Hello,

We make phone accessories, with our own production lines and toolroom, and want to add a face tracking phone holder. It stands on a desk and turns the phone so that the camera keeps a person in frame. Our buyers teach, cook or make calls by video. They use many different apps, so the holder must find and follow the face by itself, with no app, pairing or network.

It should follow one person, seated half a metre away or standing at 3 m, at up to 60 degrees a second and round and round without a limit. Phones lie on their long edge. They are up to 165 mm long, 80 mm wide and 300 g, and 7.5 to 12 mm thick with or without a case. One hand should be enough to put a phone in.

It runs cordless for 8 hours, charges by USB-C, and stays usable while charging. It also has to screw onto a camera tripod (1/4-20 UNC, ISO 1222). Use is indoors and dry.

Without the phone, please stay within 90 mm across, 100 mm high and 250 g. It should look like a small penguin in white and black, with no screws in view.

People are rough with such things. It must survive a hand leaning on top with 100 N, a thumb pressing the power button with 50 N, a stiff charging plug pushed in with 20 N, and 40 N from a thumb on any part that they can move.

We plan 50,000 a year, at a factory cost of about 16 dollars each with battery and electronics. Whether a part is made on our lines or bought in is up to you, but please stay with components that more than one supplier sells.

Kind regards,
Product management, phone accessories

## Design

## What the brief asks of one axis

Only the heading has to follow the person. A seated face about 350 mm above the desk and 0.5 m away lies 32° above a lens at 36 mm. A fixed camera with a 90° field, aimed 10° up, reaches about 41° if that field is the diagonal of a 4:3 picture. So the tracking needs one vertical axis and no tilt.

The heaviest phone sets the drive:

- Phone: 0.3 × 0.165² / 12 = 0.00068 kg m². The body, about 140 g, adds 0.00011.
- Reaching 60°/s (1.05 rad/s) in 0.2 s takes 5.2 rad/s², so 0.00079 × 5.2 = 4 mN m.
- Friction is estimated at 5 mN m. The need is about 9 mN m.

The 100 N hand loads the joint far more than the phone's 3 N does.

## Turning without end

| Choice | Taken | Alternative | Why it loses |
|---|---|---|---|
| Place of the electrics | all in the turning body | cell and motor in the base | power and signals must cross an endless joint, which takes a slip ring |
| Motor | geared stepper 24BYJ48 | positional hobby servo | its travel is limited |
| | | brushless gimbal motor | smoother, but needs an encoder and a dearer driver; the 16 dollars decide |
| Support | two ball bearings | the motor's own bush | the leaning hand would load the gearbox |
| Phone grip | low sprung jaw | fixed 12 mm slot | a 7.5 mm phone has 4.5 mm of slack |
| | | clamp over the top edge | it must reach 148 mm for an 80 mm wide phone, and fold away again to stay under 100 |

The motor stands shaft down with its can 8 mm off the axis. Its shaft is held in a hub on the dish, so the shaft stands still and the motor carries the body round it. It gives 25 mN m at a crawl, and less at speed, against the 9 needed. There is no encoder, because the camera closes the loop.

## A joint that doesn't wobble

Two 6701 bearings (12 × 18 × 4 mm) sit on either side of a 1.6 mm shoulder in the chassis. The lower inner ring is gripped by the hub. The upper one slides on an 11.95 mm journal, and a wave washer under a snap ring pushes it down. This takes out the free tilt and leaves the motor shaft little but torque.

A hand on top presses the lower inner ring onto the hub's shoulder: with the washer's 15 N, 115 N over about 29 mm² is 4 MPa, against a yield of about 65 for acetal. If the hand leans to one side, a rib in the dish at 30.5 mm radius catches the chassis after 0.3 mm. What the bearings and the hub take before that has still to be worked out.

The seam between dish and body is 0.6 mm. A lip on the chassis reaches 1.4 mm down inside the dish's rim against coarse dust.

## Holding phones from 7.5 to 12 mm

The phone stands in a 15 mm slot across the crown, against rubber liners on the two front jaws. A rear jaw slides in a second slot at right angles, and its gap runs from 6.5 to 13.2 mm. The spring gives 0.93 N/mm from 27.7 mm free length. On a 7.7 mm phone it is 17.7 mm long, so 10 × 0.93 = 9 N. Wide open it gives 14 N.

A 40° ramp lets the phone push the jaw back. With the jaw shut that takes 8 × tan 40° = 7 N downward before friction. The ramp serves phones up to about 11.5 mm thick, while a second hand steadies the holder; for thicker ones a thumb tab opens the jaw.

## Stacking cell, motor and boards

An estimated mean draw of 0.85 W for 8 hours is 6.8 Wh, or 1.84 Ah at 3.7 V. A 2000 mAh pouch cell of 52 × 34 × 10 mm gives 7.4 Wh. It lies flat above the motor. An 18 mm round cell would raise the phone by 8 mm and make the holder easier to tip.

The vision board stands upright behind the lens. The power board stands at the back with the charging socket and switch. Five wires go to the motor, three to the cell and six between the boards, all keyed. The camera's flex runs over the top edge of the vision board. No lead crosses the joint.

While a charging lead is plugged in, the controller keeps the body within 60° of where it was plugged in, so the lead isn't wound up.

## Pieces and how they are made

At 50,000 a year, moulds pay for themselves, and each moulding should take over as many fixing jobs as it can.

| Piece | Material | Process | What it asks of the shape |
|---|---|---|---|
| Dome, chassis, base, cradle, tray, button cap | ABS | injection moulding | 2 mm shell walls, mostly 1° of draft |
| Bezel | ABS, bright plated | injection moulding | pegs kept free of plating for heat staking |
| Hub, rear jaw | acetal | injection moulding | both have sliding faces |
| Light guide | PC | injection moulding | polished, frosted nose |
| Slot liners, sole | nitrile rubber | compression moulding | takes instant glue |
| Tripod insert | brass | turned | knurls, neck and flange, moulded in |
| Weight ring | steel DC01, zinc plated | stamped | flat, 58/38 × 2.5 mm |
| Lens window | acrylic | laser cut | flat disc |
| Screw cover, cell foams | PET, foam | die cut | self-adhesive |
| Jaw spring | spring steel | coiled | closed ends |
| Boards | FR4 | etched, placed, reflowed | guides and two screws each |

Motor, bearings, washer, snap ring, cell, camera, connectors, switch and screws are bought.

Moulded bores scatter more than a bearing fit allows. The bearing seats, the lower journal and the bore for the shaft's flats therefore have small crush ribs with 0.1 mm of interference.

## Penguin outside, screws inside

The white dome carries a wing up to about 0.9 mm proud on each side. The black chassis shows as a band with a tongue round the lens. Four 16 mm screws run up through the chassis pillars and the cell tray into the dome, and the dish hides their heads. Three more hold the dish to the hub, under an adhesive cover.

## Assembly and service

1. Fit light guide, bezel and window to the chassis.
2. Press in the lower bearing and the hub, then the upper bearing, wave washer and snap ring.
3. Add motor, camera and boards, then tray and cell. The cell is plugged in last.
4. Build the cradle, jaw, spring and button into the dome. Lower it and drive the four long screws.
5. Lay in the weight ring, glue on the sole, screw on the dish and stick on the cover.

For service, the cover and three screws free the dish. The four long screws then free the dome, and the cell unplugs.

## Check against the brief

| Target | Verdict |
|---|---|
| 90 mm across, 100 mm high | met: about 78 over the wings and 89 over the foot ring, 85 to the rear jaw's tip |
| 250 g | met by estimate: 205 g |
| Phones 7.5 to 12 mm thick | met: 6.5 to 13.2 mm |
| 300 g phone, up to 165 × 80 mm | to be tested: leaning 8° it pulls 0.3 × 9.81 × 40 × sin 8° = 16 N mm; the grip is estimated at 50, which 25° would use up, the slot's new lean included |
| Phone in with one hand | missed: the ramp starts 79 mm up and the front jaws end at 76, so the hand alone must push the jaw back, and 8 × 79 = 632 N mm tips the holder, against (7 + 2) × 44 = 396 even on the foot ring; phones over about 11.5 mm with square edges need the thumb tab and a second hand; a catch must hold the drawn jaw open until the phone lands in the slot |
| 60°/s | to be tested: 25 mN m at a crawl, less at speed, against 9 |
| Endless turning | met on the cell |
| Usable while charging | to be tested: only within 60° of the plug-in heading, and against the lead's drag; the buyer must say whether that range is enough |
| Own tracking, 0.5 to 3 m | to be tested; the controller must leave a dead band of 3° for the gears' backlash, estimated at 1 to 3°; missed at 0.5 m by phones with a narrow view |
| 8 hours | to be tested: 7.4 / 0.85 = 8.7 h with a new cell; ageing may take only 8% of it, so ask at what age the 8 hours must still hold |
| USB-C | met: the 13 × 7 mm opening takes a plug's body of 12.35 × 6.5 |
| Indoor, dry use | met: it calls for no seal, and the lip keeps out coarse dust |
| 1/4-20 UNC | met on plates up to 77 mm across; to be tested on wider ones |
| 100, 50, 20 and 40 N | missed at 40 N on the turning body, the rest to be tested; hub shoulder 4 MPa, button stem 50 N on 2 mm² = 25 MPa; the switch takes all 50 N, so the cap needs a stop of its own; with the base held, a thumb that turns the body puts 40 × 39 = 1560 N mm on the motor's gears, against 25, so a slipping clutch is needed between shaft and hub |
| Penguin look, no screws in view | no screws: met; the look must be judged again on the foot ring |
| Parts from several suppliers | motor, bearings and screws are common types; second sources for the camera and connectors still to be confirmed |
| 16 dollars | not costed: the parts list must be priced before release; the plain stepper, no slip ring and no encoder serve it |

Weak spots, all still open:

- **It tips easily.** On four feet under the dish, the edge between two of them would be 23.4 mm from the axis. With a 175 g phone, 0.365 × 9.81 × 23.4 / 139 = 0.6 N at the phone's top edge would tip it, and another 50 g of ballast would add only 0.08 N. So the dish flares into a foot ring with a sole 88 mm across: 0.38 × 9.81 × 44 / 139 = 1.2 N. A press on the screen or the button needs a steadying hand. Whether the holder stands up without one to a tap and, with a phone in, to a press on the button must be tested, and the buyer asked whether a steadying hand will do if it doesn't; the penguin loses its slim foot. Without a phone the button's 3.5 N still tips it: 3.5 × 39 = 137 N mm against 0.205 × 9.81 × 44 = 88. So the switch must yield below 88 / 39 = 2.26 N, or the button sit lower; until then the leaflet shows the fingers round the front while the thumb presses.
- **The phone doesn't tilt.** Its own camera, about 104 mm up, has the same seated face 26° above level. With a narrow view the user must sit further back. That misses the half metre, so the slot and its jaws must lean the phone back. The angle has to be worked out from the narrowest phone camera to be served, and costs some grip and some safety against tipping backward.
- **Wide tripod plates stop on the foot ring.** The thread starts 2 mm above the sole, and the ring leaves 77 mm clear, where four feet would leave 52. On a wider plate, a 4.5 mm screw still engages 2.5 mm. Those two turns must prove their hold, and the buyer say whether such plates count.

I have yet to build the lean and the jaw's catch into the model that follows. For the catch, its shape and the way the landing phone frees it have to be worked out. Both hold up the release, because each alters a mould. So do the motor's clutch and the changes to the button, which aren't in the model either.

design.py (build123d, millimetres) builds the pieces and their assembly, and ends with product, the parts list, where each made piece names the folder of its shop programs. Its other words: bodies: what moves as one, the first standing still; joins: how the copies of a body hold; joints: a tree, each at 0 in the pose drawn; stops: copies that meet at the end of a range; followers: pushed along until they touch; springs: their two ends; cables: drawn only; order: each copy with the way it comes from, and how far; show: about six seconds of the product at work; set: formed after fitting; carries: the load of its use; yearly: how many are made in a year; spec: the ratings, loads, sizes and flows of such a product; drives: what moves each axis; tools: tool points with their payload. Part 1 of 2:

FILE: design.py
"""Face tracking phone holder: a body with camera, cell and stepper that turns without end on a footed dish.

The lens looks along -y, the phone lies along x, and the pan axis is z. The large mouldings
have their origin on that axis at the desk, so all their heights are heights above the desk.
"""
import functools
import math

from build123d import *


# Mouldings
WALL = 2.0
RIB = 1.2
DRAFT = 1.0
RIB_DRAFT = 0.6
GRAIN_DRAFT = 1.5  # textured faces
GAP = 0.1  # between mouldings that meet
PLAY = 0.2  # across what goes into a moulding
CRUSH = 0.1  # across crush ribs
LEAD_IN = 0.3
ROOT_ROUND = 0.5  # in inside corners

# Thread-forming screws, 2 mm
SCREW_D, SCREW_L, LONG_SCREW_L = 2.0, 6.0, 16.0
HEAD_D, HEAD_H = 3.8, 1.66
PILOT_D, CLEAR_D, BOSS_D, WELL_D = 1.6, 2.3, 4.4, 4.6

# Base
BASE_R, BASE_Z, SEAM_Z, BASE_ROUND, RIM_ROUND, FOOT_BLEND = 38.4, 6.7, 17.0, 6.0, 0.4, 0.8
BASE_FLOOR_Z = BASE_Z + WALL
FOOT_R, BRIM_Z, BRIM_EDGE_Z, SKIRT_Z, SKIRT_FLARE = 44.4, 3.2, 2.8, 14.0, 11  # foot ring: a skirt with a brim
SOLE_D, SOLE_HOLE_D, SOLE_T = 88.0, 81.0, 1.0
GLIDE_R, GLIDE_GAP = 30.5, 0.3  # a rib that catches the chassis under a heavy hand
HUB_SCREWS, HUB_SCREW_R, HUB_SCREW_ANGLE = 3, 14.5, 90
HUB_SCREW_Z, HUB_SEAT_Z, SCREW_CUP_D = 8.9, 10.4, 7.4
KEY_W, KEY_ANGLE = 1.4, 270  # clocks the hub
COVER_D, COVER_HOLE_D, COVER_T, COVER_RECESS = 37.0, 22.0, 0.25, 0.3
WEIGHT_D, WEIGHT_HOLE_D, WEIGHT_T = 58.0, 38.0, 2.5

# Tripod socket: 1/4-20 UNC, ISO 1222
TRIPOD_D, TRIPOD_PITCH = 6.35, 1.27
INSERT_D, INSERT_L, INSERT_FLANGE_D, INSERT_FLANGE_T = 9.0, 7.4, 10.5, 1.0
INSERT_NOSE_D, INSERT_NOSE_L, INSERT_NECK_D, INSERT_NECK_Z, INSERT_NECK_W = 8.6, 1.0, 8.2, 3.0, 1.5
TRIPOD_Z, TRIPOD_SEAT_D = 2.0, 14.0  # the foot ring leaves 77 clear at this height
INSERT_PROUD = 0.4  # the screw draws a plate against the brass, and so can't jack it out
INSERT_BOSS_D, INSERT_BOSS_Z, INSERT_VENT_D, GUSSETS, GUSSET_R = 13.0, 11.0, 8.0, 6, 10.5

# Chassis
SEAM_GAP, RIM_Z, SET_BACK = 0.6, 21.2, 0.5
UNDER_Z = SEAM_Z + SEAM_GAP
FLOOR_Z = UNDER_Z + WALL
SPIGOT_H, SPIGOT_R, TONGUE_BACK_R = 2.0, 35.3, 34.7
LAP_W, LAP_T = 1.2, 1.0  # half lap round the tongue
LIP_R, LIP_H = 35.2, 2.0  # dust lip
NOTCH_W, NOTCH_H, BAND_STEP, BAND_STEP_H = 1.2, 1.0, 0.8, 0.3
NOTCH_LAND, NOTCH_RISE = 1.0, 1.2  # its roof rises behind the skin
PILLAR_X, PILLAR_Y, PILLAR_D, PILLAR_Z, PILLAR_LID, PILLAR_PEG_D = 19.5, 22.0, 7.2, 46.5, 1.3, 4.0
FLOOR_RIB_H = 3.0
USB_FORK_Y, USB_FORK_W, USB_FORK_H = 32.2, 13.0, 1.2  # holds the charging socket's shell

# Two ball bearings 6701, preloaded by a wave washer under a snap ring SW 12
BEARING_BORE, BEARING_D, BEARING_W = 12.0, 18.0, 4.0
INNER_RING_D, OUTER_RING_BORE, SHIELD_DEPTH = 13.8, 16.2, 0.3
BEARING_Z, SEAT_D, SEAT_L, SHOULDER_T = 13.4, 21.6, 3.0, 1.6
CRUSH_RIBS, CRUSH_RIB_D, JOURNAL_D = 8, 2.0, 11.95  # the journal at the foot of the upper inner ring, a sliding fit
WAVE_D, WAVE_BORE, WAVE_H = 15.0, 12.2, 0.6  # as fitted
GROOVE_D, RING_D, RING_T, RING_GAP = 11.3, 14.0, 1.0, 2.0
SHOULDER_Z = BEARING_Z + BEARING_W
UPPER_BEARING_Z = SHOULDER_Z + SHOULDER_T
BEARING_TOP_Z = UPPER_BEARING_Z + BEARING_W
RING_Z = BEARING_TOP_Z + WAVE_H

# Hub
HUB_D, HUB_PLATE_T, HUB_BOSS_Z, HUB_TOP_Z, HUB_PILOT_H = 42.0, 1.8, 15.6, 25.6, 1.8
HUB_BORE_Z, HUB_CORE_R, HUB_CORE_X, FLAT_RIB_D, FLAT_RIB_PITCH = 15.7, 4.3, 2.9, 1.0, 2.2
HUB_PLATE_Z = BASE_FLOOR_Z + WEIGHT_T

# Geared stepper 24BYJ48
MOTOR_D, MOTOR_H, MOTOR_OFFSET, MOTOR_Z = 24.0, 19.0, 8.0, 26.0
EAR_PITCH, EAR_W, EAR_T, EAR_HOLE_D = 31.0, 6.0, 0.8, 2.4
MOTOR_NOSE_D, MOTOR_NOSE_H, MOTOR_CAP_W, MOTOR_CAP_H, MOTOR_CAP_R = 7.6, 1.5, 13.0, 15.0, 14.5
SHAFT_D, SHAFT_L, SHAFT_FLATS, FLAT_L, SHAFT_INSIDE = 5.0, 10.0, 3.0, 6.0, 3.0

# Dome: a flank of one long arc from rim to waist, and a round shoulder from there to the crown
RIM_R, WAIST_R, WAIST_Z, FLANK_ARC, CROWN_R, CROWN_Z = 38.8, 36.3, 54.0, 300.0, 26.8, 66.0
DECK_Z, CROWN_PLAY, SPRUE_D, SPRUE_AT = 64.8, 0.25, 3.5, (0, -12.0)
DOME_BOSS_D, DOME_BOSS_Z, PILOT_SKIN = 3.9, 56.0, 1.6  # each pilot ends aslant, under an even skin
DECK_CUP_D, DECK_CUP_Z, CRADLE_SCREW_Z = 7.0, 65.9, 64.6  # sink the heads above the ceiling, away from the cell
LENS_Z, ARCH_R, ARCH_FLARE = 36.3, 11.0, 8.0
WING_PROUD, WING_RAMP, WING_ANGLE, WING_STEPS = 1.2, 34, 65, 40
WING = [(100, 58.5), (80, 57), (62, 53), (48, 46.7), (39, 39.5), (36.5, 34), (39.5, 29.5), (47, 26.6), (62, 24.8), (80, 23.8), (100, 23.4)]  # degrees from the lens, height
USB_Z, USB_OPENING = 28.0, (13.0, 7.0)  # takes a USB-C plug's body of 12.35 x 6.5
BUTTON_Z, BUTTON_SIZE, BUTTON_PLAY = 39.0, (10.0, 7.0), 0.2
BUTTON_LASH, BUTTON_BACK, BUTTON_FACE = 0.4, 1.0, 4.6  # from the switch
BUTTON_FLANGE, BUTTON_STEM_D, BUTTON_WALL, BUTTON_TOP = 1.0, 2.2, 1.2, 1.5

# Cradle: a ball's cap with two slots across it
CROWN_BALL_R, SLOT_W, SLOT_Z, CROSS_SLOT_W, CROSS_SLOT_Z, JAW_ROUND = 34.5, 15.0, 68.0, 16.5, 68.6, 0.6
CROWN_BALL_Z = CROWN_Z - math.sqrt(CROWN_BALL_R**2 - CROWN_R**2)
CRADLE_BOSS_AT, CRADLE_PEG_D, CRADLE_PEG_L, CRADLE_PILOT_Z, CRADLE_UNDER_Z = (13.8, 13.0), 2.6, 1.6, 71.1, 66.4
CRADLE_RIB_X, CRADLE_RIB_Y = (11.0, 18.0), 8.8  # under the slot's floor

# Liners on the two front jaws
LINER_T, LINER_FROM, LINER_TO, LINER_DROP = 1.8, 10.0, 19.5, 0.5
LINER_RAMP, LINER_LEAN, LINER_SQUEEZE = (0.7, 1.0), 1.0, 0.05  # lead-in across and down; leans like the loaded rear jaw
LINER_KEY_X, LINER_KEY_SIZE = 14.5, (4.0, 1.2)
SLOT_FRONT_Y = LINER_T - SLOT_W / 2

# Sprung rear jaw, which slides in the cross slot; its lengths run back from its face
JAW_SHUT, JAW_OPEN = 6.5, 13.2  # from the liners: a bare phone, and one in a thick case
JAW_W, JAW_L, JAW_WALL, JAW_DRAFT = 15.4, 14.0, 1.8, 0.5
JAW_FACE_Z, JAW_RAMP, JAW_RAMP_ANGLE, JAW_PEAK_L, JAW_BACK_L = 78.5, 5.2, 40, 7.8, 9.8
JAW_ROOF_Z, JAW_TAB_Z, JAW_TAB_L, JAW_EDGE = 72.8, 76.0, 2.6, 0.8
JAW_FOOT_W, JAW_FOOT_T, JAW_TOE_L = 19.4, 1.4, 8.0  # runs between the dome's deck and the cradle's floor
SPRING_D, SPRING_WIRE, SPRING_COILS, SPRING_FREE = 5.5, 0.6, 12, 27.7  # 0.93 N/mm: 9 N on a bare phone, 14 N wide open
SPRING_Z, SPRING_PLAY, SPRING_POST_W = DECK_Z + 3.0, 0.5, 5.2
JAW_END_Y = SLOT_FRONT_Y + JAW_OPEN + JAW_L

# Bezel, window and camera; depths are distances from the pan axis
BEZEL_D, BEZEL_FACE_D, BEZEL_FACE_Y, BEZEL_CONE_H, BEZEL_LEAN = 14.2, 9.6, 38.5, 1.3, 4
COLLAR_D, COLLAR_BORE, COLLAR_Y, WINDOW_D, WINDOW_T = 6.8, 5.0, 37.7, 6.6, 0.5
BEZEL_SEAT_Y, STAKE_Y = 36.0, 34.1
STAKE_X, STAKE_D, STAKE_HEAD_D, STAKE_HEAD_H = 5.8, 1.4, 2.4, 0.7
LENS_D, BARREL_D = 3.4, 4.2
CAMERA_W, CAMERA_H, BARREL_L, BARREL_FOOT_D, BARREL_FOOT_L, CAMERA_TILT = 8.0, 3.2, 3.9, 5.6, 0.7, 10
CAMERA_PIVOT_Y, CAMERA_BACK = 36.1, 2.8  # where its axis crosses the lens height
SADDLE_X, SADDLE_T, SADDLE_Y, SADDLE_Z, WEDGE_T = 4.2, 2.4, 30.4, 34.3, 0.9
GUIDE_W, GUIDE_GRIP, GUIDE_Y, GUIDE_END_Y, GUIDE_HEAD_H = 1.1, 0.04, 38.2, 28.7, 2.8
GUIDE_FOOT_W, GUIDE_FOOT_T, GUIDE_HEEL_Z, GUIDE_SLIDE = 3.0, 1.0, 22.0, 3.8
LED_Z, LED_PITCH = 23.9, 1.5

# Boards: Y is the inner face's distance from the pan axis
BOARD_Z, BOARD_SCREW_X, BOARD_HOLE_D, BOARD_ROUND = 21.3, 12.0, 2.2, 1.5
VISION_SIZE, VISION_T, VISION_Y, VISION_SCREW_Z = (30.0, 30.0), 1.2, 26.5, 48.3
POWER_SIZE, POWER_T, POWER_Y, POWER_SCREW_Z = (35.0, 26.0), 1.6, 26.7, 34.3
STANDOFF, MOUNT_X, MOUNT_T, BOARD_GUIDE_X, BOARD_GUIDE_H, BOARD_DROP = 3.3, (8.4, 16.0), 2.0, 7.5, 2.0, 0.3
VISION_MID_Z, POWER_MID_Z = BOARD_Z + VISION_SIZE[1] / 2, BOARD_Z + POWER_SIZE[1] / 2
MOUNTS = [(-1, VISION_Y, VISION_T, VISION_SCREW_Z), (1, POWER_Y, POWER_T, POWER_SCREW_Z)]  # side, face, thickness, screws

# Sockets and switch, and their places on the boards: across, up, turn, on the inner face
USB_SHELL, USB_MOUTH, USB_H, USB_TONGUE = (8.9, 3.2), (8.4, 2.6), 7.5, (6.7, 0.7)  # USB Type-C
SWITCH_W, SWITCH_BODY_H, SWITCH_H, PLUNGER_D, SWITCH_TRAVEL = 6.0, 3.5, 5.0, 3.5, 0.25
SH_PITCH, SH_W, SH_H, SH_SHIFT, SH_PLUG_H, LINK_WAYS, MOTOR_WAYS = 1.0, 2.9, 4.25, 0.45, 5.5, 6, 5  # JST SH
SH_SIDE_BACK = 1.65  # the back of a side-entry socket from its place
PH_PITCH, PH_SIZE, PH_MOUTH_Y, PH_PLUG_OUT, CELL_WAYS = 2.0, (9.9, 7.6, 5.5), -4.4, 2.0, 3  # JST PH
FPC_SIZE, FPC_MOUTH_Y, FPC_SLOT = (15.1, 5.6, 2.0), -4.4, (12.6, 3.5, 0.4)  # 24 ways at 0.5
PLUG_GRIP = 0.04  # friction lock
USB_AT = (0, USB_Z - POWER_MID_Z, 0, False)
SWITCH_AT = (0, BUTTON_Z - POWER_MID_Z, 0, False)
CELL_SOCKET_AT = (0, 7.7, 180, True)
MOTOR_SOCKET_AT = (-10.7, 9.6, 180, True)
REAR_LINK_AT = (10.7, 9.6, 180, True)
FRONT_LINK_AT = (-6.9, -7.0, 270, True)
FPC_AT = (0, 9.6, 180, True)

# Cell 103450, 2 longer with its protection board, and its tray
CELL_SIZE, CELL_ROUND, CELL_PAD_SIZE, CELL_PAD_T = (52.0, 34.0, 10.0), 2.5, (40.0, 26.0), 1.0
TRAY_T, TRAY_H, TRAY_PLAY, TRAY_EAR_W, TRAY_ROUND = 1.5, 5.5, 0.3, 6.6, 1.0
TRAY_FOOT_H, CUSHION_SIZE, CUSHION_T, PAD_ROUND = 3.0, (40.0, 16.0), 4.0, 1.0
TRAY_TOP_Z = PILLAR_Z + TRAY_T
CELL_Z = TRAY_TOP_Z + CELL_PAD_T

# Phone
PHONE_SIZE, PHONE_T, PHONE_CORNER, PHONE_EDGE, PHONE_X = (146.0, 71.0), 7.7, 11.0, 1.8, -1.3
SCREEN_MARGIN, SCREEN_T, SCREEN_NOTCH = 2.2, 0.5, (5.0, 31.0)
PHONE_PORT, PHONE_HOLE_D, PHONE_HOLE_PITCH = (8.4, 2.4), 1.2, 1.9
PHONE_KEY, PHONE_KEY_X, PHONE_KEY_H = (15.0, 2.4), -34.0, 0.5
JAW_Y = SLOT_FRONT_Y + PHONE_T
SPRING_L = JAW_END_Y - JAW_Y - JAW_WALL

UP = (Align.CENTER, Align.CENTER, Align.MIN)
DOWN = (Align.CENTER, Align.CENTER, Align.MAX)


def tan(degrees):
    return math.tan(math.radians(degrees))


def polar(radius, degrees):
    return radius * math.cos(math.radians(degrees)), radius * math.sin(math.radians(degrees))


def corners(x, y):
    return [(x, y), (-x, y), (-x, -y), (x, -y)]


BEZEL_FACE = Plane(Location((0, 0, BEZEL_FACE_Y - BEZEL_SEAT_Y), (-BEZEL_LEAN, 0, 0)))
WING_WAY = Vector(*polar(1, WING_ANGLE - 90))
PILLARS = corners(PILLAR_X, PILLAR_Y)
CRADLE_SCREWS, CRADLE_PEGS = corners(*CRADLE_BOSS_AT)[::2], corners(*CRADLE_BOSS_AT)[1::2]
EARS = [(MOTOR_OFFSET, side * EAR_PITCH / 2) for side in (1, -1)]
HUB_BOSSES = [polar(HUB_SCREW_R, HUB_SCREW_ANGLE + 360 * k / HUB_SCREWS) for k in range(HUB_SCREWS)]


def post(d, z_tip, z_root, at=(0, 0), draft=RIB_DRAFT):
    """A boss or a core pin: d across at its tip, and wider by its draft toward its root."""
    height = abs(z_root - z_tip)
    way = Plane((*at, z_tip), x_dir=(1, 0, 0), z_dir=(0, 0, z_root - z_tip))
    if not draft:
        return Solid.make_cylinder(d / 2, height, way)
    return Solid.make_cone(d / 2, d / 2 + height * tan(draft), height, way)


def rib(a, b, t, z_root, z_tip, draft=RIB_DRAFT):
    """A straight rib from a to b, t thick at its root."""
    (ax, ay), (bx, by) = a, b
    with BuildPart() as p:
        with BuildSketch(Plane.XY.offset(z_root)):
            with Locations(((ax + bx) / 2, (ay + by) / 2)):
                Rectangle(math.dist(a, b), t, rotation=math.degrees(math.atan2(by - ay, bx - ax)))
        extrude(amount=z_tip - z_root, taper=draft)
    return p.part


def ring_rib(r, t, z_root, z_tip, arc=360):
    """A round rib of middle radius r, t thick at its tip."""
    more = abs(z_tip - z_root) * tan(RIB_DRAFT)
    with BuildPart() as p:
        with BuildSketch(Plane.XZ):
            Polygon((r - t / 2 - more, z_root), (r + t / 2 + more, z_root), (r + t / 2, z_tip), (r - t / 2, z_tip), align=None)
        revolve(axis=Axis.Z, revolution_arc=arc)
    return p.part


def mouth(d, z, way, at=(0, 0), size=LEAD_IN):
    """The lead-in of a bore that runs from z the given way."""
    return post(d - 2 * GAP, z + way * (size + GAP), z - way * GAP, at, 45)


def level(part, z):
    """The part's level faces at height z."""
    return part.faces().filter_by(Plane.XY).filter_by_position(Axis.Z, z - GAP / 2, z + GAP / 2)


def facing(side, y, z=0.0, x=0.0):
    """An upright plane y from the pan axis that looks outward: -1 at the front, 1 at the back."""
    return Plane((x, side * y, z), x_dir=(-side, 0, 0), z_dir=(0, side, 0))


# The dome's skin

def skin_arcs():
    """Centre and radius of the flank's arc and of the shoulder's."""
    rim, waist, crown = Vector(RIM_R, RIM_Z), Vector(WAIST_R, WAIST_Z), Vector(CROWN_R, CROWN_Z)
    chord = waist - rim
    flank = (rim + waist) / 2 + Vector(-chord.Y, chord.X).normalized() * math.sqrt(FLANK_ARC**2 - chord.length**2 / 4)
    inward = (flank - waist).normalized()
    radius = (crown - waist).length**2 / (2 * (crown - waist).dot(inward))
    return (flank, FLANK_ARC), (waist + inward * radius, radius)


def skin_r(z, inset=0.0):
    """Radius of the skin, or of a face that lies inset behind it, at height z."""
    centre, radius = skin_arcs()[z > WAIST_Z]
    return centre.X + math.sqrt((radius - inset)**2 - (z - centre.Y)**2)


@functools.cache
def skin(inset, z0, z1):
    """The solid inside that face, between two heights."""
    (flank, _), _ = skin_arcs()
    turn = Vector(WAIST_R, WAIST_Z) + (flank - Vector(WAIST_R, WAIST_Z)).normalized() * inset
    spot = lambda z: (skin_r(z, inset), z)
    stations = [spot(z0), (turn.X, turn.Y), spot(z1)] if z0 < WAIST_Z < z1 else [spot(z0), spot(z1)]
    with BuildPart() as p:
        with BuildSketch(Plane.YZ):
            with BuildLine():
                for a, b in zip(stations, stations[1:]):
                    ThreePointArc(a, spot((a[1] + b[1]) / 2), b)
                Polyline(spot(z1), (0, z1), (0, z0), spot(z0))
            make_face()
        revolve(axis=Axis.Z)
    return p.part


@functools.cache
def arch(grow):
    """The tongue's outline, flaring into the band, drawn through the front wall."""
    r = ARCH_R + grow
    nx, nz = polar(1, DRAFT)
    flare_z = RIM_Z + ARCH_FLARE
    flare_x = (r + ARCH_FLARE - (flare_z - LENS_Z) * nz) / nx
    top, knee = (r * nx, LENS_Z + r * nz), (flare_x - ARCH_FLARE * nx, flare_z - ARCH_FLARE * nz)
    with BuildPart() as p:
        with BuildSketch(facing(-1, PILLAR_Y)):
            with BuildLine():
                RadiusArc((0, LENS_Z + r), top, r)
                Line(top, knee)
                RadiusArc(knee, (flare_x, RIM_Z), -ARCH_FLARE)
                Polyline((flare_x, RIM_Z), (flare_x, FLOOR_Z - 1), (0, FLOOR_Z - 1))
                mirror(about=Plane.YZ)
            make_face()
        extrude(amount=RIM_R - PILLAR_Y + WALL)
    return p.part


def wing_point(k, proud):
    """Step k along the wing's edge, where its ramp stands so proud of the skin."""
    unrolled = Edge.make_spline([Vector(math.radians(angle) * RIM_R, z) for angle, z in WING])
    along = unrolled.tangent_at(k / WING_STEPS)
    spot = unrolled.position_at(k / WING_STEPS) + Vector(-along.Y, along.X) * (proud / tan(WING_RAMP))
    return Vector(*polar(skin_r(spot.Y, -proud), math.degrees(spot.X / RIM_R) - 90), spot.Y)


def wing_outline(proud, reach=None):
    """The wing's edge at that height of its ramp; or that edge carried onto a plane so far from the axis."""
    points = [wing_point(k, proud) for k in range(WING_STEPS + 1)]
    if reach:
        points = [q - WING_WAY * (q.dot(WING_WAY) - reach) for q in points]
    return Wire([Edge.make_spline(points, parameters=list(range(len(points)))), Edge.make_line(points[-1], points[0])])


@functools.cache
def dome_outside():
    """The skin with both wings. A wing is the skin moved forward, so it fades out at the flank."""
    low, high = -WING_PROUD / 3, WING_PROUD
    ramp = Solid.make_loft([wing_outline(low, CROWN_R - WALL), wing_outline(low), wing_outline(high), wing_outline(high, RIM_R + 2 * WALL)], ruled=True)
    wing = ramp & skin(0, RIM_Z, CROWN_Z).moved(Location((0, -WING_PROUD, 0)))
    with BuildPart() as p:
        add(skin(0, RIM_Z, CROWN_Z))
        add(wing)
        add(wing.mirror(Plane.YZ))
    return p.part


@functools.cache
def dome_room():
    """All that is hollow under the dome: the room between its bosses, the arch with its lap, the pilot holes and the wells for the cradle's screws."""
    ceiling = DECK_Z - WALL
    with BuildPart() as p:
        add(skin(WALL, UNDER_Z, ceiling))
        add(arch(LAP_W + GAP) & skin(LAP_T, UNDER_Z, WAIST_Z))
        for at in PILLARS:
            add(post(DOME_BOSS_D, DOME_BOSS_Z, DECK_Z, at), mode=Mode.SUBTRACT)
            add(post(PILOT_D - GAP, DECK_Z, DOME_BOSS_Z - 1, at) & skin(PILOT_SKIN, UNDER_Z, DECK_Z - 1))
            add(mouth(PILOT_D, DOME_BOSS_Z, 1, at))
        for at in CRADLE_SCREWS:
            add(post(BOSS_D, CRADLE_SCREW_Z, ceiling - 1, at, DRAFT))
    return p.part


@functools.cache
def dome_top_cuts():
    """The cradle's recess round the stub of the sprue and the cups of its screws, with the holes for screws and pegs."""
    with BuildPart() as p:
        add(post(2 * (CROWN_R + CROWN_PLAY), DECK_Z, CROWN_Z + 1, draft=DRAFT))
        add(post(SPRUE_D, CROWN_Z, DECK_Z, SPRUE_AT, DRAFT), mode=Mode.SUBTRACT)
        for at in CRADLE_SCREWS:
            add(post(DECK_CUP_D, DECK_CUP_Z, DECK_Z, at, DRAFT), mode=Mode.SUBTRACT)
            add(post(CLEAR_D, CRADLE_SCREW_Z, CROWN_Z, at, DRAFT))
        for at in CRADLE_PEGS:
            add(post(CRADLE_PEG_D + 2 * GAP, DECK_Z - WALL, DECK_Z + 1, at, DRAFT))
            add(mouth(CRADLE_PEG_D + 2 * GAP, DECK_Z, -1, at))
    return p.part


@functools.cache
def dome_rear_cuts():
    """The openings for the charging plug and the button."""
    with BuildPart() as p:
        with BuildSketch(facing(1, SPIGOT_R - 1)):
            with Locations((0, USB_Z)):
                RectangleRounded(*USB_OPENING, WALL)
            with Locations((0, BUTTON_Z)):
                SlotOverall(*(size + 2 * BUTTON_PLAY for size in BUTTON_SIZE))
        extrude(amount=3 * WALL, taper=-DRAFT)
    return p.part


def make_dome():
    with BuildPart() as p:
        add(dome_outside())
        add(dome_room(), mode=Mode.SUBTRACT)
        add(arch(0), mode=Mode.SUBTRACT)
        add(dome_top_cuts(), mode=Mode.SUBTRACT)
        add(dome_rear_cuts(), mode=Mode.SUBTRACT)
    return p.part


# Chassis

def camera_plane():
    """The front face of the camera's holder; its normal is the line of sight."""
    forward, up = polar(1, CAMERA_TILT)
    sight = Vector(0, -forward, up)
    return Plane(Vector(0, -CAMERA_PIVOT_Y, LENS_Z) - sight * CAMERA_BACK, x_dir=(1, 0, 0), z_dir=sight)


def mount_windows():
    """The openings under the boards' screw bosses, through which the mould forms them."""
    windows = []
    for side, y, _, z in MOUNTS:
        top = z - BOSS_D / 2
        more = (top - SEAM_Z) * tan(DRAFT)
        near = y - STANDOFF - (top - FLOOR_Z) * tan(RIB_DRAFT) - GAP
        for x in (-BOARD_SCREW_X, BOARD_SCREW_X):
            windows.append(rib((x, side * (near - more)), (x, side * (y + GAP + more)), BOSS_D + 2 * (GAP + more), SEAM_Z, top, DRAFT))
    return windows


def screw_wells():
    """The hollows of the four pillars."""
    return [post(WELL_D, PILLAR_Z - PILLAR_LID, SEAM_Z, at) for at in PILLARS]


def light_notch():
    """The channel in which the light guide runs out through the lower edge of the band."""
    low, roof = UNDER_Z - LIP_H, UNDER_Z + NOTCH_H
    with BuildPart() as p:
        with BuildSketch(Plane.YZ):
            Polygon((-RIM_R - 1, low), (-TONGUE_BACK_R + 0.5, low), (-TONGUE_BACK_R + 0.5, roof + NOTCH_RISE), (-TONGUE_BACK_R, roof + NOTCH_RISE),
                    (NOTCH_LAND - GUIDE_Y, roof), (-RIM_R - 1, roof), align=None)
        extrude(amount=NOTCH_W, both=True)
        add(rib((0, -RIM_R - 2), (0, 0), NOTCH_W + 2 * (roof - low) * tan(DRAFT), low, roof + NOTCH_RISE, DRAFT), mode=Mode.INTERSECT)
    return p.part


def bearing_seat(z, way):
    """The bore for a 6701 that runs from the shoulder at z the given way; its crush ribs take up the moulding's scatter."""
    end = z + way * (BEARING_W + 1)
    with BuildPart() as p:
        add(post(BEARING_D + PLAY, z, end))
        with PolarLocations((BEARING_D - CRUSH + CRUSH_RIB_D) / 2, CRUSH_RIBS):
            add(post(CRUSH_RIB_D, z, end, draft=0), mode=Mode.SUBTRACT)
        add(post(BEARING_D - CRUSH, z + way * SEAT_L, end, draft=20))
    return p.part


def make_chassis():
    top = LENS_Z + ARCH_R + WALL
    with BuildPart() as p:
        # Tongue, with the lap that lies behind the dome's arch
        add(skin(SET_BACK, UNDER_Z, top) & arch(-GAP))
        add(skin(LAP_T + GAP, UNDER_Z, top) & arch(LAP_W))
        add(post(2 * TONGUE_BACK_R, SEAM_Z, top), mode=Mode.SUBTRACT)
        # Band, with the spigot that centres the dome
        with BuildPart() as band:
            add(skin(SET_BACK, UNDER_Z, RIM_Z))
            add(skin(WALL + GAP, FLOOR_Z, RIM_Z + SPIGOT_H))
            chamfer(band.edges().sort_by(Axis.Z)[-1], LEAD_IN)
            add(post(2 * SPIGOT_R, FLOOR_Z, top, draft=DRAFT), mode=Mode.SUBTRACT)
        with Locations((0, 0, UNDER_Z)):
            add(flat_ring(2 * RIM_R, 2 * (skin_r(UNDER_Z, SET_BACK) - BAND_STEP), BAND_STEP_H), mode=Mode.SUBTRACT)
        add(ring_rib(LIP_R, RIB, UNDER_Z, UNDER_Z - LIP_H))
        # Bearing housing, motor posts, pillars and the ribs between them
        add(post(SEAT_D, BEARING_Z + PLAY, UNDER_Z, draft=DRAFT))
        fillet(level(p, UNDER_Z).edges().filter_by(GeomType.CIRCLE).sort_by(SortBy.RADIUS)[0], ROOT_ROUND)
        add(post(SEAT_D, BEARING_TOP_Z, FLOOR_Z, draft=DRAFT))
        for at, edge in zip(PILLARS, corners(*polar(SPIGOT_R + 0.5, 45))):
            add(rib((0, 0), at, RIB, FLOOR_Z, FLOOR_Z + FLOOR_RIB_H))
            add(rib(at, edge, WALL, FLOOR_Z, RIM_Z + SPIGOT_H - 0.5))
            add(post(PILLAR_D, PILLAR_Z, FLOOR_Z, at))
            add(post(PILLAR_PEG_D, TRAY_TOP_Z - GAP, PILLAR_Z, at, 3 * DRAFT))
        for at in EARS:
            add(rib((0, 0), at, RIB, FLOOR_Z, FLOOR_Z + FLOOR_RIB_H))
            add(post(BOSS_D, MOTOR_Z, FLOOR_Z, at))
            add(post(PILOT_D - GAP, FLOOR_Z, MOTOR_Z + 1, at), mode=Mode.SUBTRACT)
            add(mouth(PILOT_D, MOTOR_Z, -1, at), mode=Mode.SUBTRACT)
        fillet(level(p, FLOOR_Z).edges(), ROOT_ROUND)
        # Each board stands in two slotted guides and is screwed to two bosses on webs
        for side, y, t, z in MOUNTS:
            web_y = side * (y - STANDOFF - MOUNT_T / 2)
            for hand in (-1, 1):
                add(rib((hand * MOUNT_X[0], web_y), (hand * MOUNT_X[1], web_y), MOUNT_T, FLOOR_Z, z + BOSS_D / 2 + 1))
                add(rib((hand * BOARD_SCREW_X, web_y), (hand * PILLAR_X, web_y), MOUNT_T, FLOOR_Z, min(z, PILLAR_Z - WALL)))
                add(rib((hand * BOARD_SCREW_X, web_y), (hand * BOARD_SCREW_X, side * y), BOSS_D, z - BOSS_D / 2, z + BOSS_D / 2))
                add(rib((hand * BOARD_GUIDE_X, side * (y - WALL)), (hand * BOARD_GUIDE_X, side * (y + t + WALL)), RIB, FLOOR_Z, BOARD_Z + BOARD_GUIDE_H))
                with BuildSketch(facing(side, y + GAP, z, hand * BOARD_SCREW_X)):
                    Circle(PILOT_D / 2)
                extrude(amount=-(STANDOFF + MOUNT_T + 1), mode=Mode.SUBTRACT)
            with BuildSketch(Plane.YZ):
                with Locations((side * (y + t / 2), BOARD_Z + BOARD_GUIDE_H)):
                    deep = BOARD_GUIDE_H + BOARD_DROP
                    Trapezoid(t + PLAY + 2 * deep * tan(8), deep, 90 - 8, rotation=180, align=(Align.CENTER, Align.MIN))
            extrude(amount=BOARD_GUIDE_X + RIB, both=True, mode=Mode.SUBTRACT)
        add(mount_windows(), mode=Mode.SUBTRACT)
        add(screw_wells(), mode=Mode.SUBTRACT)
        for at in PILLARS:
            add(post(CLEAR_D, TRAY_TOP_Z, PILLAR_Z - WALL, at), mode=Mode.SUBTRACT)
        # A bearing sits on each side of the shoulder
        add(bearing_seat(SHOULDER_Z, -1), mode=Mode.SUBTRACT)
        add(bearing_seat(UPPER_BEARING_Z, 1), mode=Mode.SUBTRACT)
        add(post(OUTER_RING_BORE, UPPER_BEARING_Z, SHOULDER_Z, draft=2 * DRAFT), mode=Mode.SUBTRACT)
        # The fork that takes a pull on the charging lead off the socket's legs
        with BuildPart():
            add(rib((-USB_FORK_W / 2, USB_FORK_Y), (USB_FORK_W / 2, USB_FORK_Y), RIB + 2 * PLAY, FLOOR_Z, USB_Z + USB_FORK_H))
            with BuildSketch(facing(1, USB_FORK_Y, USB_Z)):
                SlotOverall(*(size + PLAY for size in USB_SHELL))
                Trapezoid(USB_SHELL[0] + PLAY + 2 * WALL * tan(15), WALL, 90 - 15, rotation=180, align=DOWN[1:])
            extrude(amount=WALL, both=True, mode=Mode.SUBTRACT)
        # The camera's saddle, and the pads on which the bezel is staked
        with BuildPart():
            for hand in (-1, 1):
                add(rib((hand * SADDLE_X, -TONGUE_BACK_R - 1), (hand * SADDLE_X, -SADDLE_Y), SADDLE_T, FLOOR_Z, SADDLE_Z))
            with BuildSketch(camera_plane()):
                Rectangle(CAMERA_W + PLAY, CAMERA_W)
            extrude(amount=CAMERA_W, both=True, mode=Mode.SUBTRACT)
        for hand in (-1, 1):
            pad_y = -(STAKE_Y - (LENS_Z - FLOOR_Z) * tan(RIB_DRAFT) + WALL / 2)
            add(rib((hand * (SADDLE_X - SADDLE_T / 2), pad_y), (hand * (STAKE_X + STAKE_HEAD_D * 0.7), pad_y), WALL, FLOOR_Z, LENS_Z + WALL))
        # Two wedges on the pads set the camera's tilt; it is bonded to them and to the saddle
        with BuildPart():
            with Locations(*((hand * (CAMERA_W + PLAY - WEDGE_T) / 2, -TONGUE_BACK_R, LENS_Z + WALL) for hand in (-1, 1))):
                Box(WEDGE_T, 2 * WALL, CAMERA_W, align=(Align.CENTER, Align.MIN, Align.MAX))
            split(bisect_by=camera_plane(), keep=Keep.TOP)
        # Bezel seat, the collar that carries the window, and the holes for lens and pegs
        with BuildSketch(facing(-1, BEZEL_SEAT_Y, LENS_Z)):
            Circle(BEZEL_D / 2 + GAP)
        extrude(amount=2 * WALL, taper=-DRAFT, mode=Mode.SUBTRACT)
        with BuildSketch(facing(-1, BEZEL_SEAT_Y, LENS_Z)):
            Circle(COLLAR_D / 2)
        extrude(amount=COLLAR_Y - BEZEL_SEAT_Y)
        with BuildSketch(facing(-1, STAKE_Y - LEAD_IN, LENS_Z)):
            Circle(COLLAR_BORE / 2)
            with GridLocations(2 * STAKE_X, 0, 2, 1):
                Circle((STAKE_D + PLAY) / 2)
        extrude(amount=3 * WALL, mode=Mode.SUBTRACT)
        # The light guide drops through a slot, and slides forward into the notch
        with Locations((0, -TONGUE_BACK_R, UNDER_Z)):
            Box(GUIDE_W - GUIDE_GRIP, TONGUE_BACK_R - VISION_Y, WALL, align=(Align.CENTER, Align.MIN, Align.MIN), mode=Mode.SUBTRACT)
        add(light_notch(), mode=Mode.SUBTRACT)
    return p.part


# Base

def foot_ring():
    """The skirt that flares from the dish's wall, with the brim that carries the sole and the lip that centres it."""
    skirt_r = lambda z: BASE_R + (SKIRT_Z - z) * tan(SKIRT_FLARE)
    top, root, lip = SKIRT_Z + WALL, SKIRT_Z - WALL, SOLE_T / 2
    with BuildPart() as p:
        with BuildSketch(Plane.YZ) as s:
            Polygon((skirt_r(top), top), (skirt_r(BRIM_Z), BRIM_Z), (FOOT_R - (BRIM_EDGE_Z - SOLE_T) * tan(DRAFT), BRIM_EDGE_Z), (FOOT_R, SOLE_T),
                    (SOLE_HOLE_D / 2 - GAP, SOLE_T), (SOLE_HOLE_D / 2 - 2 * GAP, lip), (skirt_r(lip) - WALL, lip), (skirt_r(root) - WALL, root), align=None)
            fillet([v for v in s.vertices() if SOLE_T + GAP < v.Y < BRIM_Z + GAP], FOOT_BLEND)
        revolve(axis=Axis.Z)
    return p.part


def dish(inset, top):
    """The solid inside the dish's outer face, or inside a face that lies inset behind it."""
    wall_r = lambda z: BASE_R - inset - (SEAM_Z - z) * tan(DRAFT if inset else -DRAFT)  # above the foot ring, both faces draw upward
    low = BASE_Z + inset
    with BuildPart() as p:
        with BuildSketch(Plane.YZ) as s:
            Polygon((0, low), (wall_r(low), low), (wall_r(top), top), (0, top), align=None)
            fillet(s.vertices().group_by(Axis.Y)[0].sort_by(Axis.X)[-1], BASE_ROUND - inset)
            if not inset:
                fillet(s.vertices().group_by(Axis.Y)[-1].sort_by(Axis.X)[-1], RIM_ROUND)
        revolve(axis=Axis.Z)
    return p.part


def make_base():
    with BuildPart() as p:
        add(dish(0, SEAM_Z))
        add(foot_ring())
        add(dish(WALL, UNDER_Z), mode=Mode.SUBTRACT)
        # The catching rib
        add(ring_rib(GLIDE_R, RIB, BASE_FLOOR_Z, UNDER_Z - GLIDE_GAP))
        # Tripod boss: below, it reaches down inside the foot ring on gussets; above, it pilots and keys the hub
        seat_z = TRIPOD_Z + INSERT_PROUD
        add(post(TRIPOD_SEAT_D, seat_z, BASE_Z, draft=DRAFT))
        with BuildPart(mode=Mode.PRIVATE) as gussets:
            with PolarLocations(0, GUSSETS):
                add(rib((0, 0), (GUSSET_R + 1, 0), RIB, BASE_Z, seat_z))
            add(post(TRIPOD_SEAT_D - 1, seat_z, BASE_Z, draft=40), mode=Mode.INTERSECT)
        add(gussets.part)
        add(post(INSERT_BOSS_D, INSERT_BOSS_Z, BASE_FLOOR_Z))
        add(rib((0, 0), polar(INSERT_BOSS_D / 2 + WALL, KEY_ANGLE), KEY_W, BASE_FLOOR_Z, INSERT_BOSS_Z - 0.5))
        for at in HUB_BOSSES:
            add(post(SCREW_CUP_D, HUB_SEAT_Z, BASE_FLOOR_Z, at, DRAFT))
        fillet(level(p, BASE_FLOOR_Z).sort_by(SortBy.AREA)[-1].edges(), ROOT_ROUND)
        # The insert is moulded in, so the plastic fills its neck and knurls; a long screw runs on through it
        with Locations((0, 0, TRIPOD_Z)):
            add(make_tripod_insert(), mode=Mode.SUBTRACT)
        add(post(TRIPOD_D, TRIPOD_Z, SEAM_Z, draft=0), mode=Mode.SUBTRACT)
        add(post(INSERT_VENT_D, TRIPOD_Z + INSERT_L, SEAM_Z, draft=DRAFT), mode=Mode.SUBTRACT)
        for at in HUB_BOSSES:
            add(post(WELL_D, HUB_SCREW_Z, BASE_Z, at, DRAFT), mode=Mode.SUBTRACT)
            add(post(CLEAR_D, HUB_SEAT_Z, BASE_Z, at, DRAFT), mode=Mode.SUBTRACT)
        with BuildSketch(Plane.XY.offset(BASE_Z)):
            Circle(COVER_D / 2 + 2 * GAP)
            Circle(COVER_HOLE_D / 2 - 2 * GAP, mode=Mode.SUBTRACT)
        extrude(amount=COVER_RECESS, mode=Mode.SUBTRACT)
    return p.part


def make_sole():
    """Its hole slips over the foot ring's lip."""
    return flat_ring(SOLE_D, SOLE_HOLE_D, SOLE_T)


def make_tripod_insert():
    """Knurled on both lands, and tapped 1/4-20 UNC right through."""
    flange, neck = INSERT_L - INSERT_FLANGE_T, INSERT_NECK_Z
    with BuildPart() as p:
        with BuildSketch(Plane.XZ):
            Polygon((TRIPOD_D / 2, 0), (INSERT_NOSE_D / 2 - LEAD_IN, 0), (INSERT_NOSE_D / 2, LEAD_IN), (INSERT_NOSE_D / 2, INSERT_NOSE_L),
                    (INSERT_D / 2, INSERT_NOSE_L + (INSERT_D - INSERT_NOSE_D) / 2), (INSERT_D / 2, neck), (INSERT_NECK_D / 2, neck),
                    (INSERT_NECK_D / 2, neck + INSERT_NECK_W), (INSERT_D / 2, neck + INSERT_NECK_W), (INSERT_D / 2, flange),
                    (INSERT_FLANGE_D / 2, flange), (INSERT_FLANGE_D / 2, INSERT_L), (TRIPOD_D / 2, INSERT_L), align=None)
        revolve(axis=Axis.Z)
    return p.part


def flat_ring(d, hole_d, t):
    with BuildPart() as p:
        with BuildSketch():
            Circle(d / 2)
            Circle(hole_d / 2, mode=Mode.SUBTRACT)
        extrude(amount=t)
    return p.part


def make_weight_ring():
    return flat_ring(WEIGHT_D, WEIGHT_HOLE_D, WEIGHT_T)


def make_screw_cover():
    return flat_ring(COVER_D, COVER_HOLE_D, COVER_T)


def make_hub():
    plate_top = HUB_PLATE_Z + HUB_PLATE_T
    with BuildPart() as p:
        # Flange, whose rim holds the weight ring down, with a pilot round the tripod boss
        add(post(HUB_D, HUB_PLATE_Z, plate_top, draft=DRAFT))
        add(ring_rib((INSERT_BOSS_D + RIB) / 2 + GAP, RIB, HUB_PLATE_Z, HUB_PLATE_Z - HUB_PILOT_H))
        add(mouth(INSERT_BOSS_D + 2 * GAP, HUB_PLATE_Z - HUB_PILOT_H, 1), mode=Mode.SUBTRACT)
        add(rib((0, 0), polar(INSERT_BOSS_D / 2 + WALL, KEY_ANGLE), KEY_W + 2 * LEAD_IN, BASE_FLOOR_Z, INSERT_BOSS_Z - LEAD_IN, 3), mode=Mode.SUBTRACT)
        for at in HUB_BOSSES:
            add(post(BOSS_D, HUB_SEAT_Z, HUB_PLATE_Z, at))
            add(post(BOSS_D, HUB_BOSS_Z, plate_top, at))
            add(post(PILOT_D, HUB_SEAT_Z, HUB_BOSS_Z, at, 0), mode=Mode.SUBTRACT)
            add(mouth(PILOT_D, HUB_SEAT_Z, 1, at), mode=Mode.SUBTRACT)
        fillet([e for wire in level(p, plate_top)[0].inner_wires() for e in wire.edges()], ROOT_ROUND)
        # Shoulder, snap ring groove, and the journal on which the wave washer slides the upper inner ring
        journal, groove, neck = JOURNAL_D / 2, RING_Z - PLAY, RING_Z + RING_T
        drafted = lambda z: (journal + (UPPER_BEARING_Z - z) * tan(RIB_DRAFT), z)
        with BuildSketch(Plane.XZ):
            Polygon((0, plate_top), (INNER_RING_D / 2 + LEAD_IN, plate_top), (INNER_RING_D / 2, BEARING_Z), drafted(BEARING_Z), drafted(groove),
                    (GROOVE_D / 2, groove), (GROOVE_D / 2, neck), (journal, neck), (journal, HUB_TOP_Z - 0.5), (journal - LEAD_IN, HUB_TOP_Z), (0, HUB_TOP_Z), align=None)
        revolve(axis=Axis.Z)
        # Crush ribs grip the lower inner ring whatever the moulding's scatter
        with PolarLocations((BEARING_BORE + CRUSH - CRUSH_RIB_D) / 2, CRUSH_RIBS):
            add(post(CRUSH_RIB_D, BEARING_Z, SHOULDER_Z, draft=0))
            add(post(CRUSH_RIB_D - 2 * LEAD_IN, SHOULDER_Z + BEARING_W - SEAT_L, SHOULDER_Z, draft=16))
        # Bore for the motor's shaft: round above, and below with two flats whose crush ribs take up the backlash
        flats_z = MOTOR_Z - SHAFT_L + FLAT_L - LEAD_IN
        add(post(SHAFT_D + PLAY, flats_z, MOTOR_Z), mode=Mode.SUBTRACT)
        nose_z = MOTOR_Z - MOTOR_NOSE_H - LEAD_IN
        add(post(MOTOR_NOSE_D + 2 * LEAD_IN, nose_z, MOTOR_Z), mode=Mode.SUBTRACT)
        add(mouth(SHAFT_D + PLAY, nose_z, -1), mode=Mode.SUBTRACT)
        with BuildSketch(Plane.XY.offset(HUB_BORE_Z)):
            Circle((SHAFT_D + PLAY) / 2)
            Rectangle(SHAFT_FLATS + PLAY, 2 * SHAFT_D, mode=Mode.INTERSECT)
            with GridLocations(SHAFT_FLATS - CRUSH + FLAT_RIB_D, FLAT_RIB_PITCH, 2, 2):
                Circle(FLAT_RIB_D / 2, mode=Mode.SUBTRACT)
        extrude(amount=flats_z - HUB_BORE_Z, mode=Mode.SUBTRACT)
        # A core from below thins the root, and its two prongs the walls beside the flats
        with BuildPart(mode=Mode.SUBTRACT):
            add(post(2 * HUB_CORE_R, flats_z - RIB, HUB_PLATE_Z))
            add(rib((0, -BEARING_BORE), (0, BEARING_BORE), 2 * HUB_CORE_X, flats_z, HUB_BORE_Z - HUB_PLATE_T), mode=Mode.SUBTRACT)
    return p.part


# Cradle, liners and rear jaw

def slot(across, width, floor, inset=0.0):
    """One slot across the crown, with its draft; or the same slot grown by a wall."""
    height, half = CROWN_BALL_R, width / 2 + inset
    with BuildPart() as p:
        with BuildSketch(across):
            Polygon((-half, floor - inset), (half, floor - inset), (half + height * tan(GRAIN_DRAFT), floor + height),
                    (-half - height * tan(GRAIN_DRAFT), floor + height), align=None)
        extrude(amount=CROWN_BALL_R, both=True)
    return p.part


def crown(inset, low):
    """The ball's cap on its short skirt, or the room inside it."""
    ball, r = CROWN_BALL_R - inset, CROWN_R - inset
    edge = CROWN_BALL_Z + math.sqrt(ball**2 - r**2)
    with BuildPart() as p:
        with BuildSketch(Plane.YZ):
            with BuildLine():
                RadiusArc((r, edge), (0, CROWN_BALL_Z + ball), -ball)
                Polyline((0, CROWN_BALL_Z + ball), (0, low), (r, low), (r, edge))
            make_face()
        revolve(axis=Axis.Z)
    return p.part


def make_cradle():
    with BuildPart() as p:
        add(crown(0, DECK_Z))
        add(slot(Plane.YZ, SLOT_W, SLOT_Z), mode=Mode.SUBTRACT)
        add(slot(Plane.XZ, CROSS_SLOT_W, CROSS_SLOT_Z), mode=Mode.SUBTRACT)
        fillet([e for e in p.edges() if e.bounding_box().max.Z > CROSS_SLOT_Z + WALL], JAW_ROUND)
        # The jaws are cored from below, round two screw bosses and two pegs
        with BuildPart(mode=Mode.SUBTRACT):
            add(crown(WALL, DECK_Z - 1))
            add(slot(Plane.YZ, SLOT_W, CRADLE_UNDER_Z + WALL, WALL), mode=Mode.SUBTRACT)
            add(slot(Plane.XZ, CROSS_SLOT_W, CRADLE_UNDER_Z + WALL, WALL), mode=Mode.SUBTRACT)
            for at in CRADLE_SCREWS:
                add(post(BOSS_D, DECK_CUP_Z, CROWN_BALL_Z + CROWN_BALL_R, at), mode=Mode.SUBTRACT)
                add(post(PILOT_D, CRADLE_PILOT_Z - 1, DECK_Z, at, 0))
                add(post(PILOT_D - 2 * tan(20), CRADLE_PILOT_Z, CRADLE_PILOT_Z - 1, at, 20))
                add(mouth(PILOT_D, DECK_CUP_Z, 1, at))
        for at in CRADLE_PEGS:
            add(post(CRADLE_PEG_D, DECK_Z - CRADLE_PEG_L, CRADLE_PILOT_Z + 0.5, at))
        # Ribs carry the floor on the dome's deck; the inner two guide the rear jaw's foot
        for x in (*CRADLE_RIB_X, *(-x for x in CRADLE_RIB_X)):
            add(rib((x, -CRADLE_RIB_Y), (x, CRADLE_RIB_Y), RIB, CRADLE_UNDER_Z, DECK_Z))
        # The window whose ends stop the rear jaw, the post for its spring, and the slots for the liners' keys
        add(jaw_window(), mode=Mode.SUBTRACT)
        add(rib((0, JAW_END_Y), (0, JAW_END_Y + WALL), SPRING_POST_W, DECK_Z, SPRING_Z + SPRING_D / 2))
        add(liner_slots(), mode=Mode.SUBTRACT)
    return p.part


def jaw_window():
    return rib((0, SLOT_FRONT_Y + JAW_SHUT), (0, JAW_END_Y), JAW_W + 2 * PLAY, CRADLE_UNDER_Z, JAW_ROOF_Z, 0)


def liner_slots():
    length, t = LINER_KEY_SIZE
    y = SLOT_FRONT_Y - LINER_T / 2
    return [rib((x - length / 2, y), (x + length / 2, y), t, CRADLE_UNDER_Z, SLOT_Z, 0) for x in (-LINER_KEY_X, LINER_KEY_X)]

def make_slot_liner():
    """Stands on the slot's floor, bonded all over to the right front jaw on its -y side. Its top follows the jaw's curve."""
    centre = (0, CROWN_BALL_Z - SLOT_Z)
    edge = math.sqrt((CROWN_BALL_R - LINER_DROP)**2 - (SLOT_W / 2)**2)
    face, (across, down) = LINER_T + LINER_SQUEEZE, LINER_RAMP
    with BuildPart() as p:
        # A disc with a ramped edge, of which the liner is a part
        with BuildSketch(Plane.YZ):
            with Locations(centre):
                Polygon((-1, 0), (face + 1, 0), (face + 1, edge - down * (1 + 1 / across)), (face - across, edge), (-1, edge), align=None)
        revolve(axis=Axis((0, *centre), (0, 1, 0)))
        with BuildSketch(Plane.YZ.offset(LINER_FROM)):
            Polygon((0, 0), (face, 0), (face + SLOT_W * tan(LINER_LEAN), SLOT_W), (-SLOT_W * tan(GRAIN_DRAFT), SLOT_W), align=None)
        extrude(amount=LINER_TO - LINER_FROM, mode=Mode.INTERSECT)
        # The key that places it in the floor
        length, t = LINER_KEY_SIZE
        add(rib((LINER_KEY_X - length / 2, LINER_T / 2), (LINER_KEY_X + length / 2, LINER_T / 2), t, 0, CRADLE_UNDER_Z - SLOT_Z, 8))
    return p.part


def make_left_slot_liner():
    with BuildPart() as p:
        add(make_slot_liner())
        mirror(about=Plane.YZ, mode=Mode.REPLACE)
    return p.part


def jaw_hood(inset):
    """The rear jaw's back rest, ramp, and tail with its thumb tab; or the room inside them."""
    low, slant = DECK_Z - inset, tan(JAW_DRAFT)
    knee = JAW_FACE_Z - inset * tan(JAW_RAMP_ANGLE / 2)
    top, roof = JAW_FACE_Z + JAW_RAMP / tan(JAW_RAMP_ANGLE) - 1.8 * inset, JAW_ROOF_Z - inset
    end = JAW_L + JAW_OPEN - JAW_SHUT - LEAD_IN - inset
    face = lambda z: (inset + (z - SLOT_Z - PHONE_EDGE) * slant, z)
    tab = [(end - JAW_TAB_L - 1, roof), (end - JAW_TAB_L + 0.5, JAW_TAB_Z), (end - 0.2, JAW_TAB_Z)]
    with BuildPart() as p:
        with BuildSketch(Plane.YZ) as s:
            Polygon(face(low), face(knee), (face(knee)[0] + (top - knee) * tan(JAW_RAMP_ANGLE), top), (JAW_PEAK_L - inset, top), (JAW_BACK_L - inset, roof),
                    *([(end - 0.1, roof)] if inset else tab), (end, low), align=None)
            fillet([v for v in s.vertices() if v.Y > CROSS_SLOT_Z], LEAD_IN if inset else JAW_EDGE)
        extrude(amount=JAW_W, both=True)
        add(rib((0, -JAW_L), (0, 2 * JAW_L), JAW_W - 2 * inset, low, top + 1, JAW_DRAFT), mode=Mode.INTERSECT)
    return p.part


def spring_way():
    """The tunnel in which the jaw's spring lies, open below and behind."""
    return rib((0, JAW_WALL), (0, 2 * JAW_L), SPRING_D + SPRING_PLAY + GAP, DECK_Z - 1, JAW_ROOF_Z - JAW_WALL, JAW_DRAFT)


def under_jaw_tail():
    """The tail clears the cross slot's floor, and covers the spring when the jaw is shut."""
    return rib((0, JAW_L), (0, 2 * JAW_L), JAW_FOOT_W, DECK_Z - 1, CROSS_SLOT_Z + PLAY, 0)


def make_rear_jaw():
    """Its face lies at y = 0 and bears on the phone's back. A thumb draws it back by the tab, or the phone does by the ramp."""
    with BuildPart() as p:
        add(jaw_hood(0))
        fillet([e for e in p.edges() if e.bounding_box().size.X < 1 and e.bounding_box().max.Z > CROSS_SLOT_Z], ROOT_ROUND)
        with BuildSketch(Plane.XY.offset(DECK_Z)):
            with Locations((0, (JAW_L - JAW_TOE_L) / 2)):
                RectangleRounded(JAW_FOOT_W, JAW_L + JAW_TOE_L, 1)
        extrude(amount=JAW_FOOT_T)
        # Cored from below; on each side of the spring, one rib stands on the back rest and one hangs from the roof
        with BuildPart(mode=Mode.SUBTRACT):
            add(jaw_hood(JAW_WALL))
            for hand in (-1, 1):
                x = hand * (SPRING_D + SPRING_PLAY + RIB) / 2
                add(rib((x, 0), (x, 2 * JAW_WALL), RIB, JAW_FACE_Z + JAW_WALL, DECK_Z, JAW_DRAFT), mode=Mode.SUBTRACT)
                add(rib((x, JAW_BACK_L - 1), (x, 2 * JAW_L), RIB, JAW_ROOF_Z - JAW_WALL, DECK_Z, JAW_DRAFT), mode=Mode.SUBTRACT)
        add(spring_way(), mode=Mode.SUBTRACT)
        add(under_jaw_tail(), mode=Mode.SUBTRACT)
    return p.part


def make_jaw_spring():
    return flat_ring(SPRING_D, SPRING_D - 2 * SPRING_WIRE, SPRING_L)


# Small mouldings and cut pieces

def bezel_body(peg_l):
    """The bezel with straight pegs; z looks forward from its seat."""
    cone = math.degrees(math.atan2((BEZEL_D - BEZEL_FACE_D) / 2, BEZEL_CONE_H))
    with BuildPart() as p:
        add(post(BEZEL_FACE_D, 0, -2 * WALL, draft=cone).moved(BEZEL_FACE.location))
        with BuildSketch():
            Circle(BEZEL_D / 2)
        extrude(amount=2 * WALL, taper=DRAFT, mode=Mode.INTERSECT)
        add(post(COLLAR_D + PLAY, 2 * WALL, 0), mode=Mode.SUBTRACT)
        with GridLocations(2 * STAKE_X, 0, 2, 1):
            Cylinder(STAKE_D / 2, peg_l, align=DOWN)
    return p.part


def make_bezel():
    """As set: the two pegs are heat staked behind the tongue."""
    with BuildPart() as p:
        add(bezel_body(BEZEL_SEAT_Y - STAKE_Y))
        with Locations((0, 0, STAKE_Y - BEZEL_SEAT_Y)):
            with GridLocations(2 * STAKE_X, 0, 2, 1):
                Cylinder(STAKE_HEAD_D / 2, STAKE_HEAD_H, align=DOWN)
        fillet(p.edges().group_by(Axis.Z)[0], STAKE_HEAD_H / 2)
    return p.part


def make_lens_window():
    with BuildPart() as p:
        Cylinder(WINDOW_D / 2, WINDOW_T, align=UP)
    return p.part


def make_light_guide():
    """A horn that curves down from the board's two lights and ends, frosted, in the band's skin; x runs backward, y up.
    Its foot lies on the floor between tongue and board, and its nose under the notch's roof."""
    reach, floor, heel = GUIDE_Y - GUIDE_END_Y, FLOOR_Z - UNDER_Z, GUIDE_Y - VISION_Y - VISION_T - GAP
    under, top, nose = LED_Z - UNDER_Z - GUIDE_HEAD_H / 2, LED_Z - UNDER_Z + GUIDE_HEAD_H / 2, NOTCH_H - GAP / 2
    with BuildPart() as p:
        with BuildSketch():
            with BuildLine():
                Polyline((NOTCH_LAND, nose), (0, nose), (0, 0), (2 * NOTCH_LAND, 0))
                Bezier((2 * NOTCH_LAND, 0), (0.7 * reach, 0), (0.75 * reach, under), (reach, under))
                Line((reach, under), (reach, top))
                Bezier((reach, top), (0.6 * reach, top), (0.65 * reach, nose), (NOTCH_LAND, nose))
            make_face()
        extrude(amount=GUIDE_W / 2, both=True)
        with BuildSketch():
            toe = GUIDE_Y - TONGUE_BACK_R + GAP
            Polygon((toe, floor), (heel, floor), (heel, GUIDE_HEEL_Z - UNDER_Z - LEAD_IN), (heel - LEAD_IN, GUIDE_HEEL_Z - UNDER_Z),
                    (reach - PLAY, GUIDE_HEEL_Z - UNDER_Z), (reach - 1, floor + GUIDE_FOOT_T), (toe, floor + GUIDE_FOOT_T), align=None)
        extrude(amount=GUIDE_FOOT_W / 2, both=True)
    return p.part


def make_button_cap():
    """z looks backward from the switch's plunger. The stem stops short of it, so that no scatter holds the switch on.
    The face lies flush in the skin, where a hand that lifts the dome doesn't press it."""
    to_cap = facing(1, POWER_Y + POWER_T + SWITCH_H, BUTTON_Z).location.inverse()
    with BuildPart() as p:
        # The flange follows the inside of the dome
        with BuildSketch(Plane.XY.offset(BUTTON_BACK)):
            SlotOverall(*(size + 2 * BUTTON_FLANGE for size in BUTTON_SIZE))
        extrude(amount=BUTTON_FACE, taper=DRAFT)
        add(skin(WALL, RIM_Z, WAIST_Z).moved(to_cap), mode=Mode.INTERSECT)
        with BuildSketch(Plane.XY.offset(BUTTON_BACK)):
            SlotOverall(*BUTTON_SIZE)
        extrude(amount=BUTTON_FACE, taper=DRAFT)
        add(skin(GAP, RIM_Z, WAIST_Z).moved(to_cap), mode=Mode.INTERSECT)
        fillet(p.faces().sort_by(Axis.Z)[-1].edges(), LEAD_IN)
        with BuildSketch(Plane.XY.offset(BUTTON_BACK)):
            SlotOverall(*(size - 2 * BUTTON_WALL for size in BUTTON_SIZE))
        extrude(amount=BUTTON_FACE - BUTTON_BACK - BUTTON_TOP, taper=DRAFT, mode=Mode.SUBTRACT)
        add(post(BUTTON_STEM_D, BUTTON_LASH, BUTTON_FACE - 1, draft=DRAFT))
        fillet(level(p, BUTTON_FACE - BUTTON_TOP).edges(), ROOT_ROUND)
        chamfer(p.edges().sort_by(Axis.Z)[0], LEAD_IN)
    return p.part
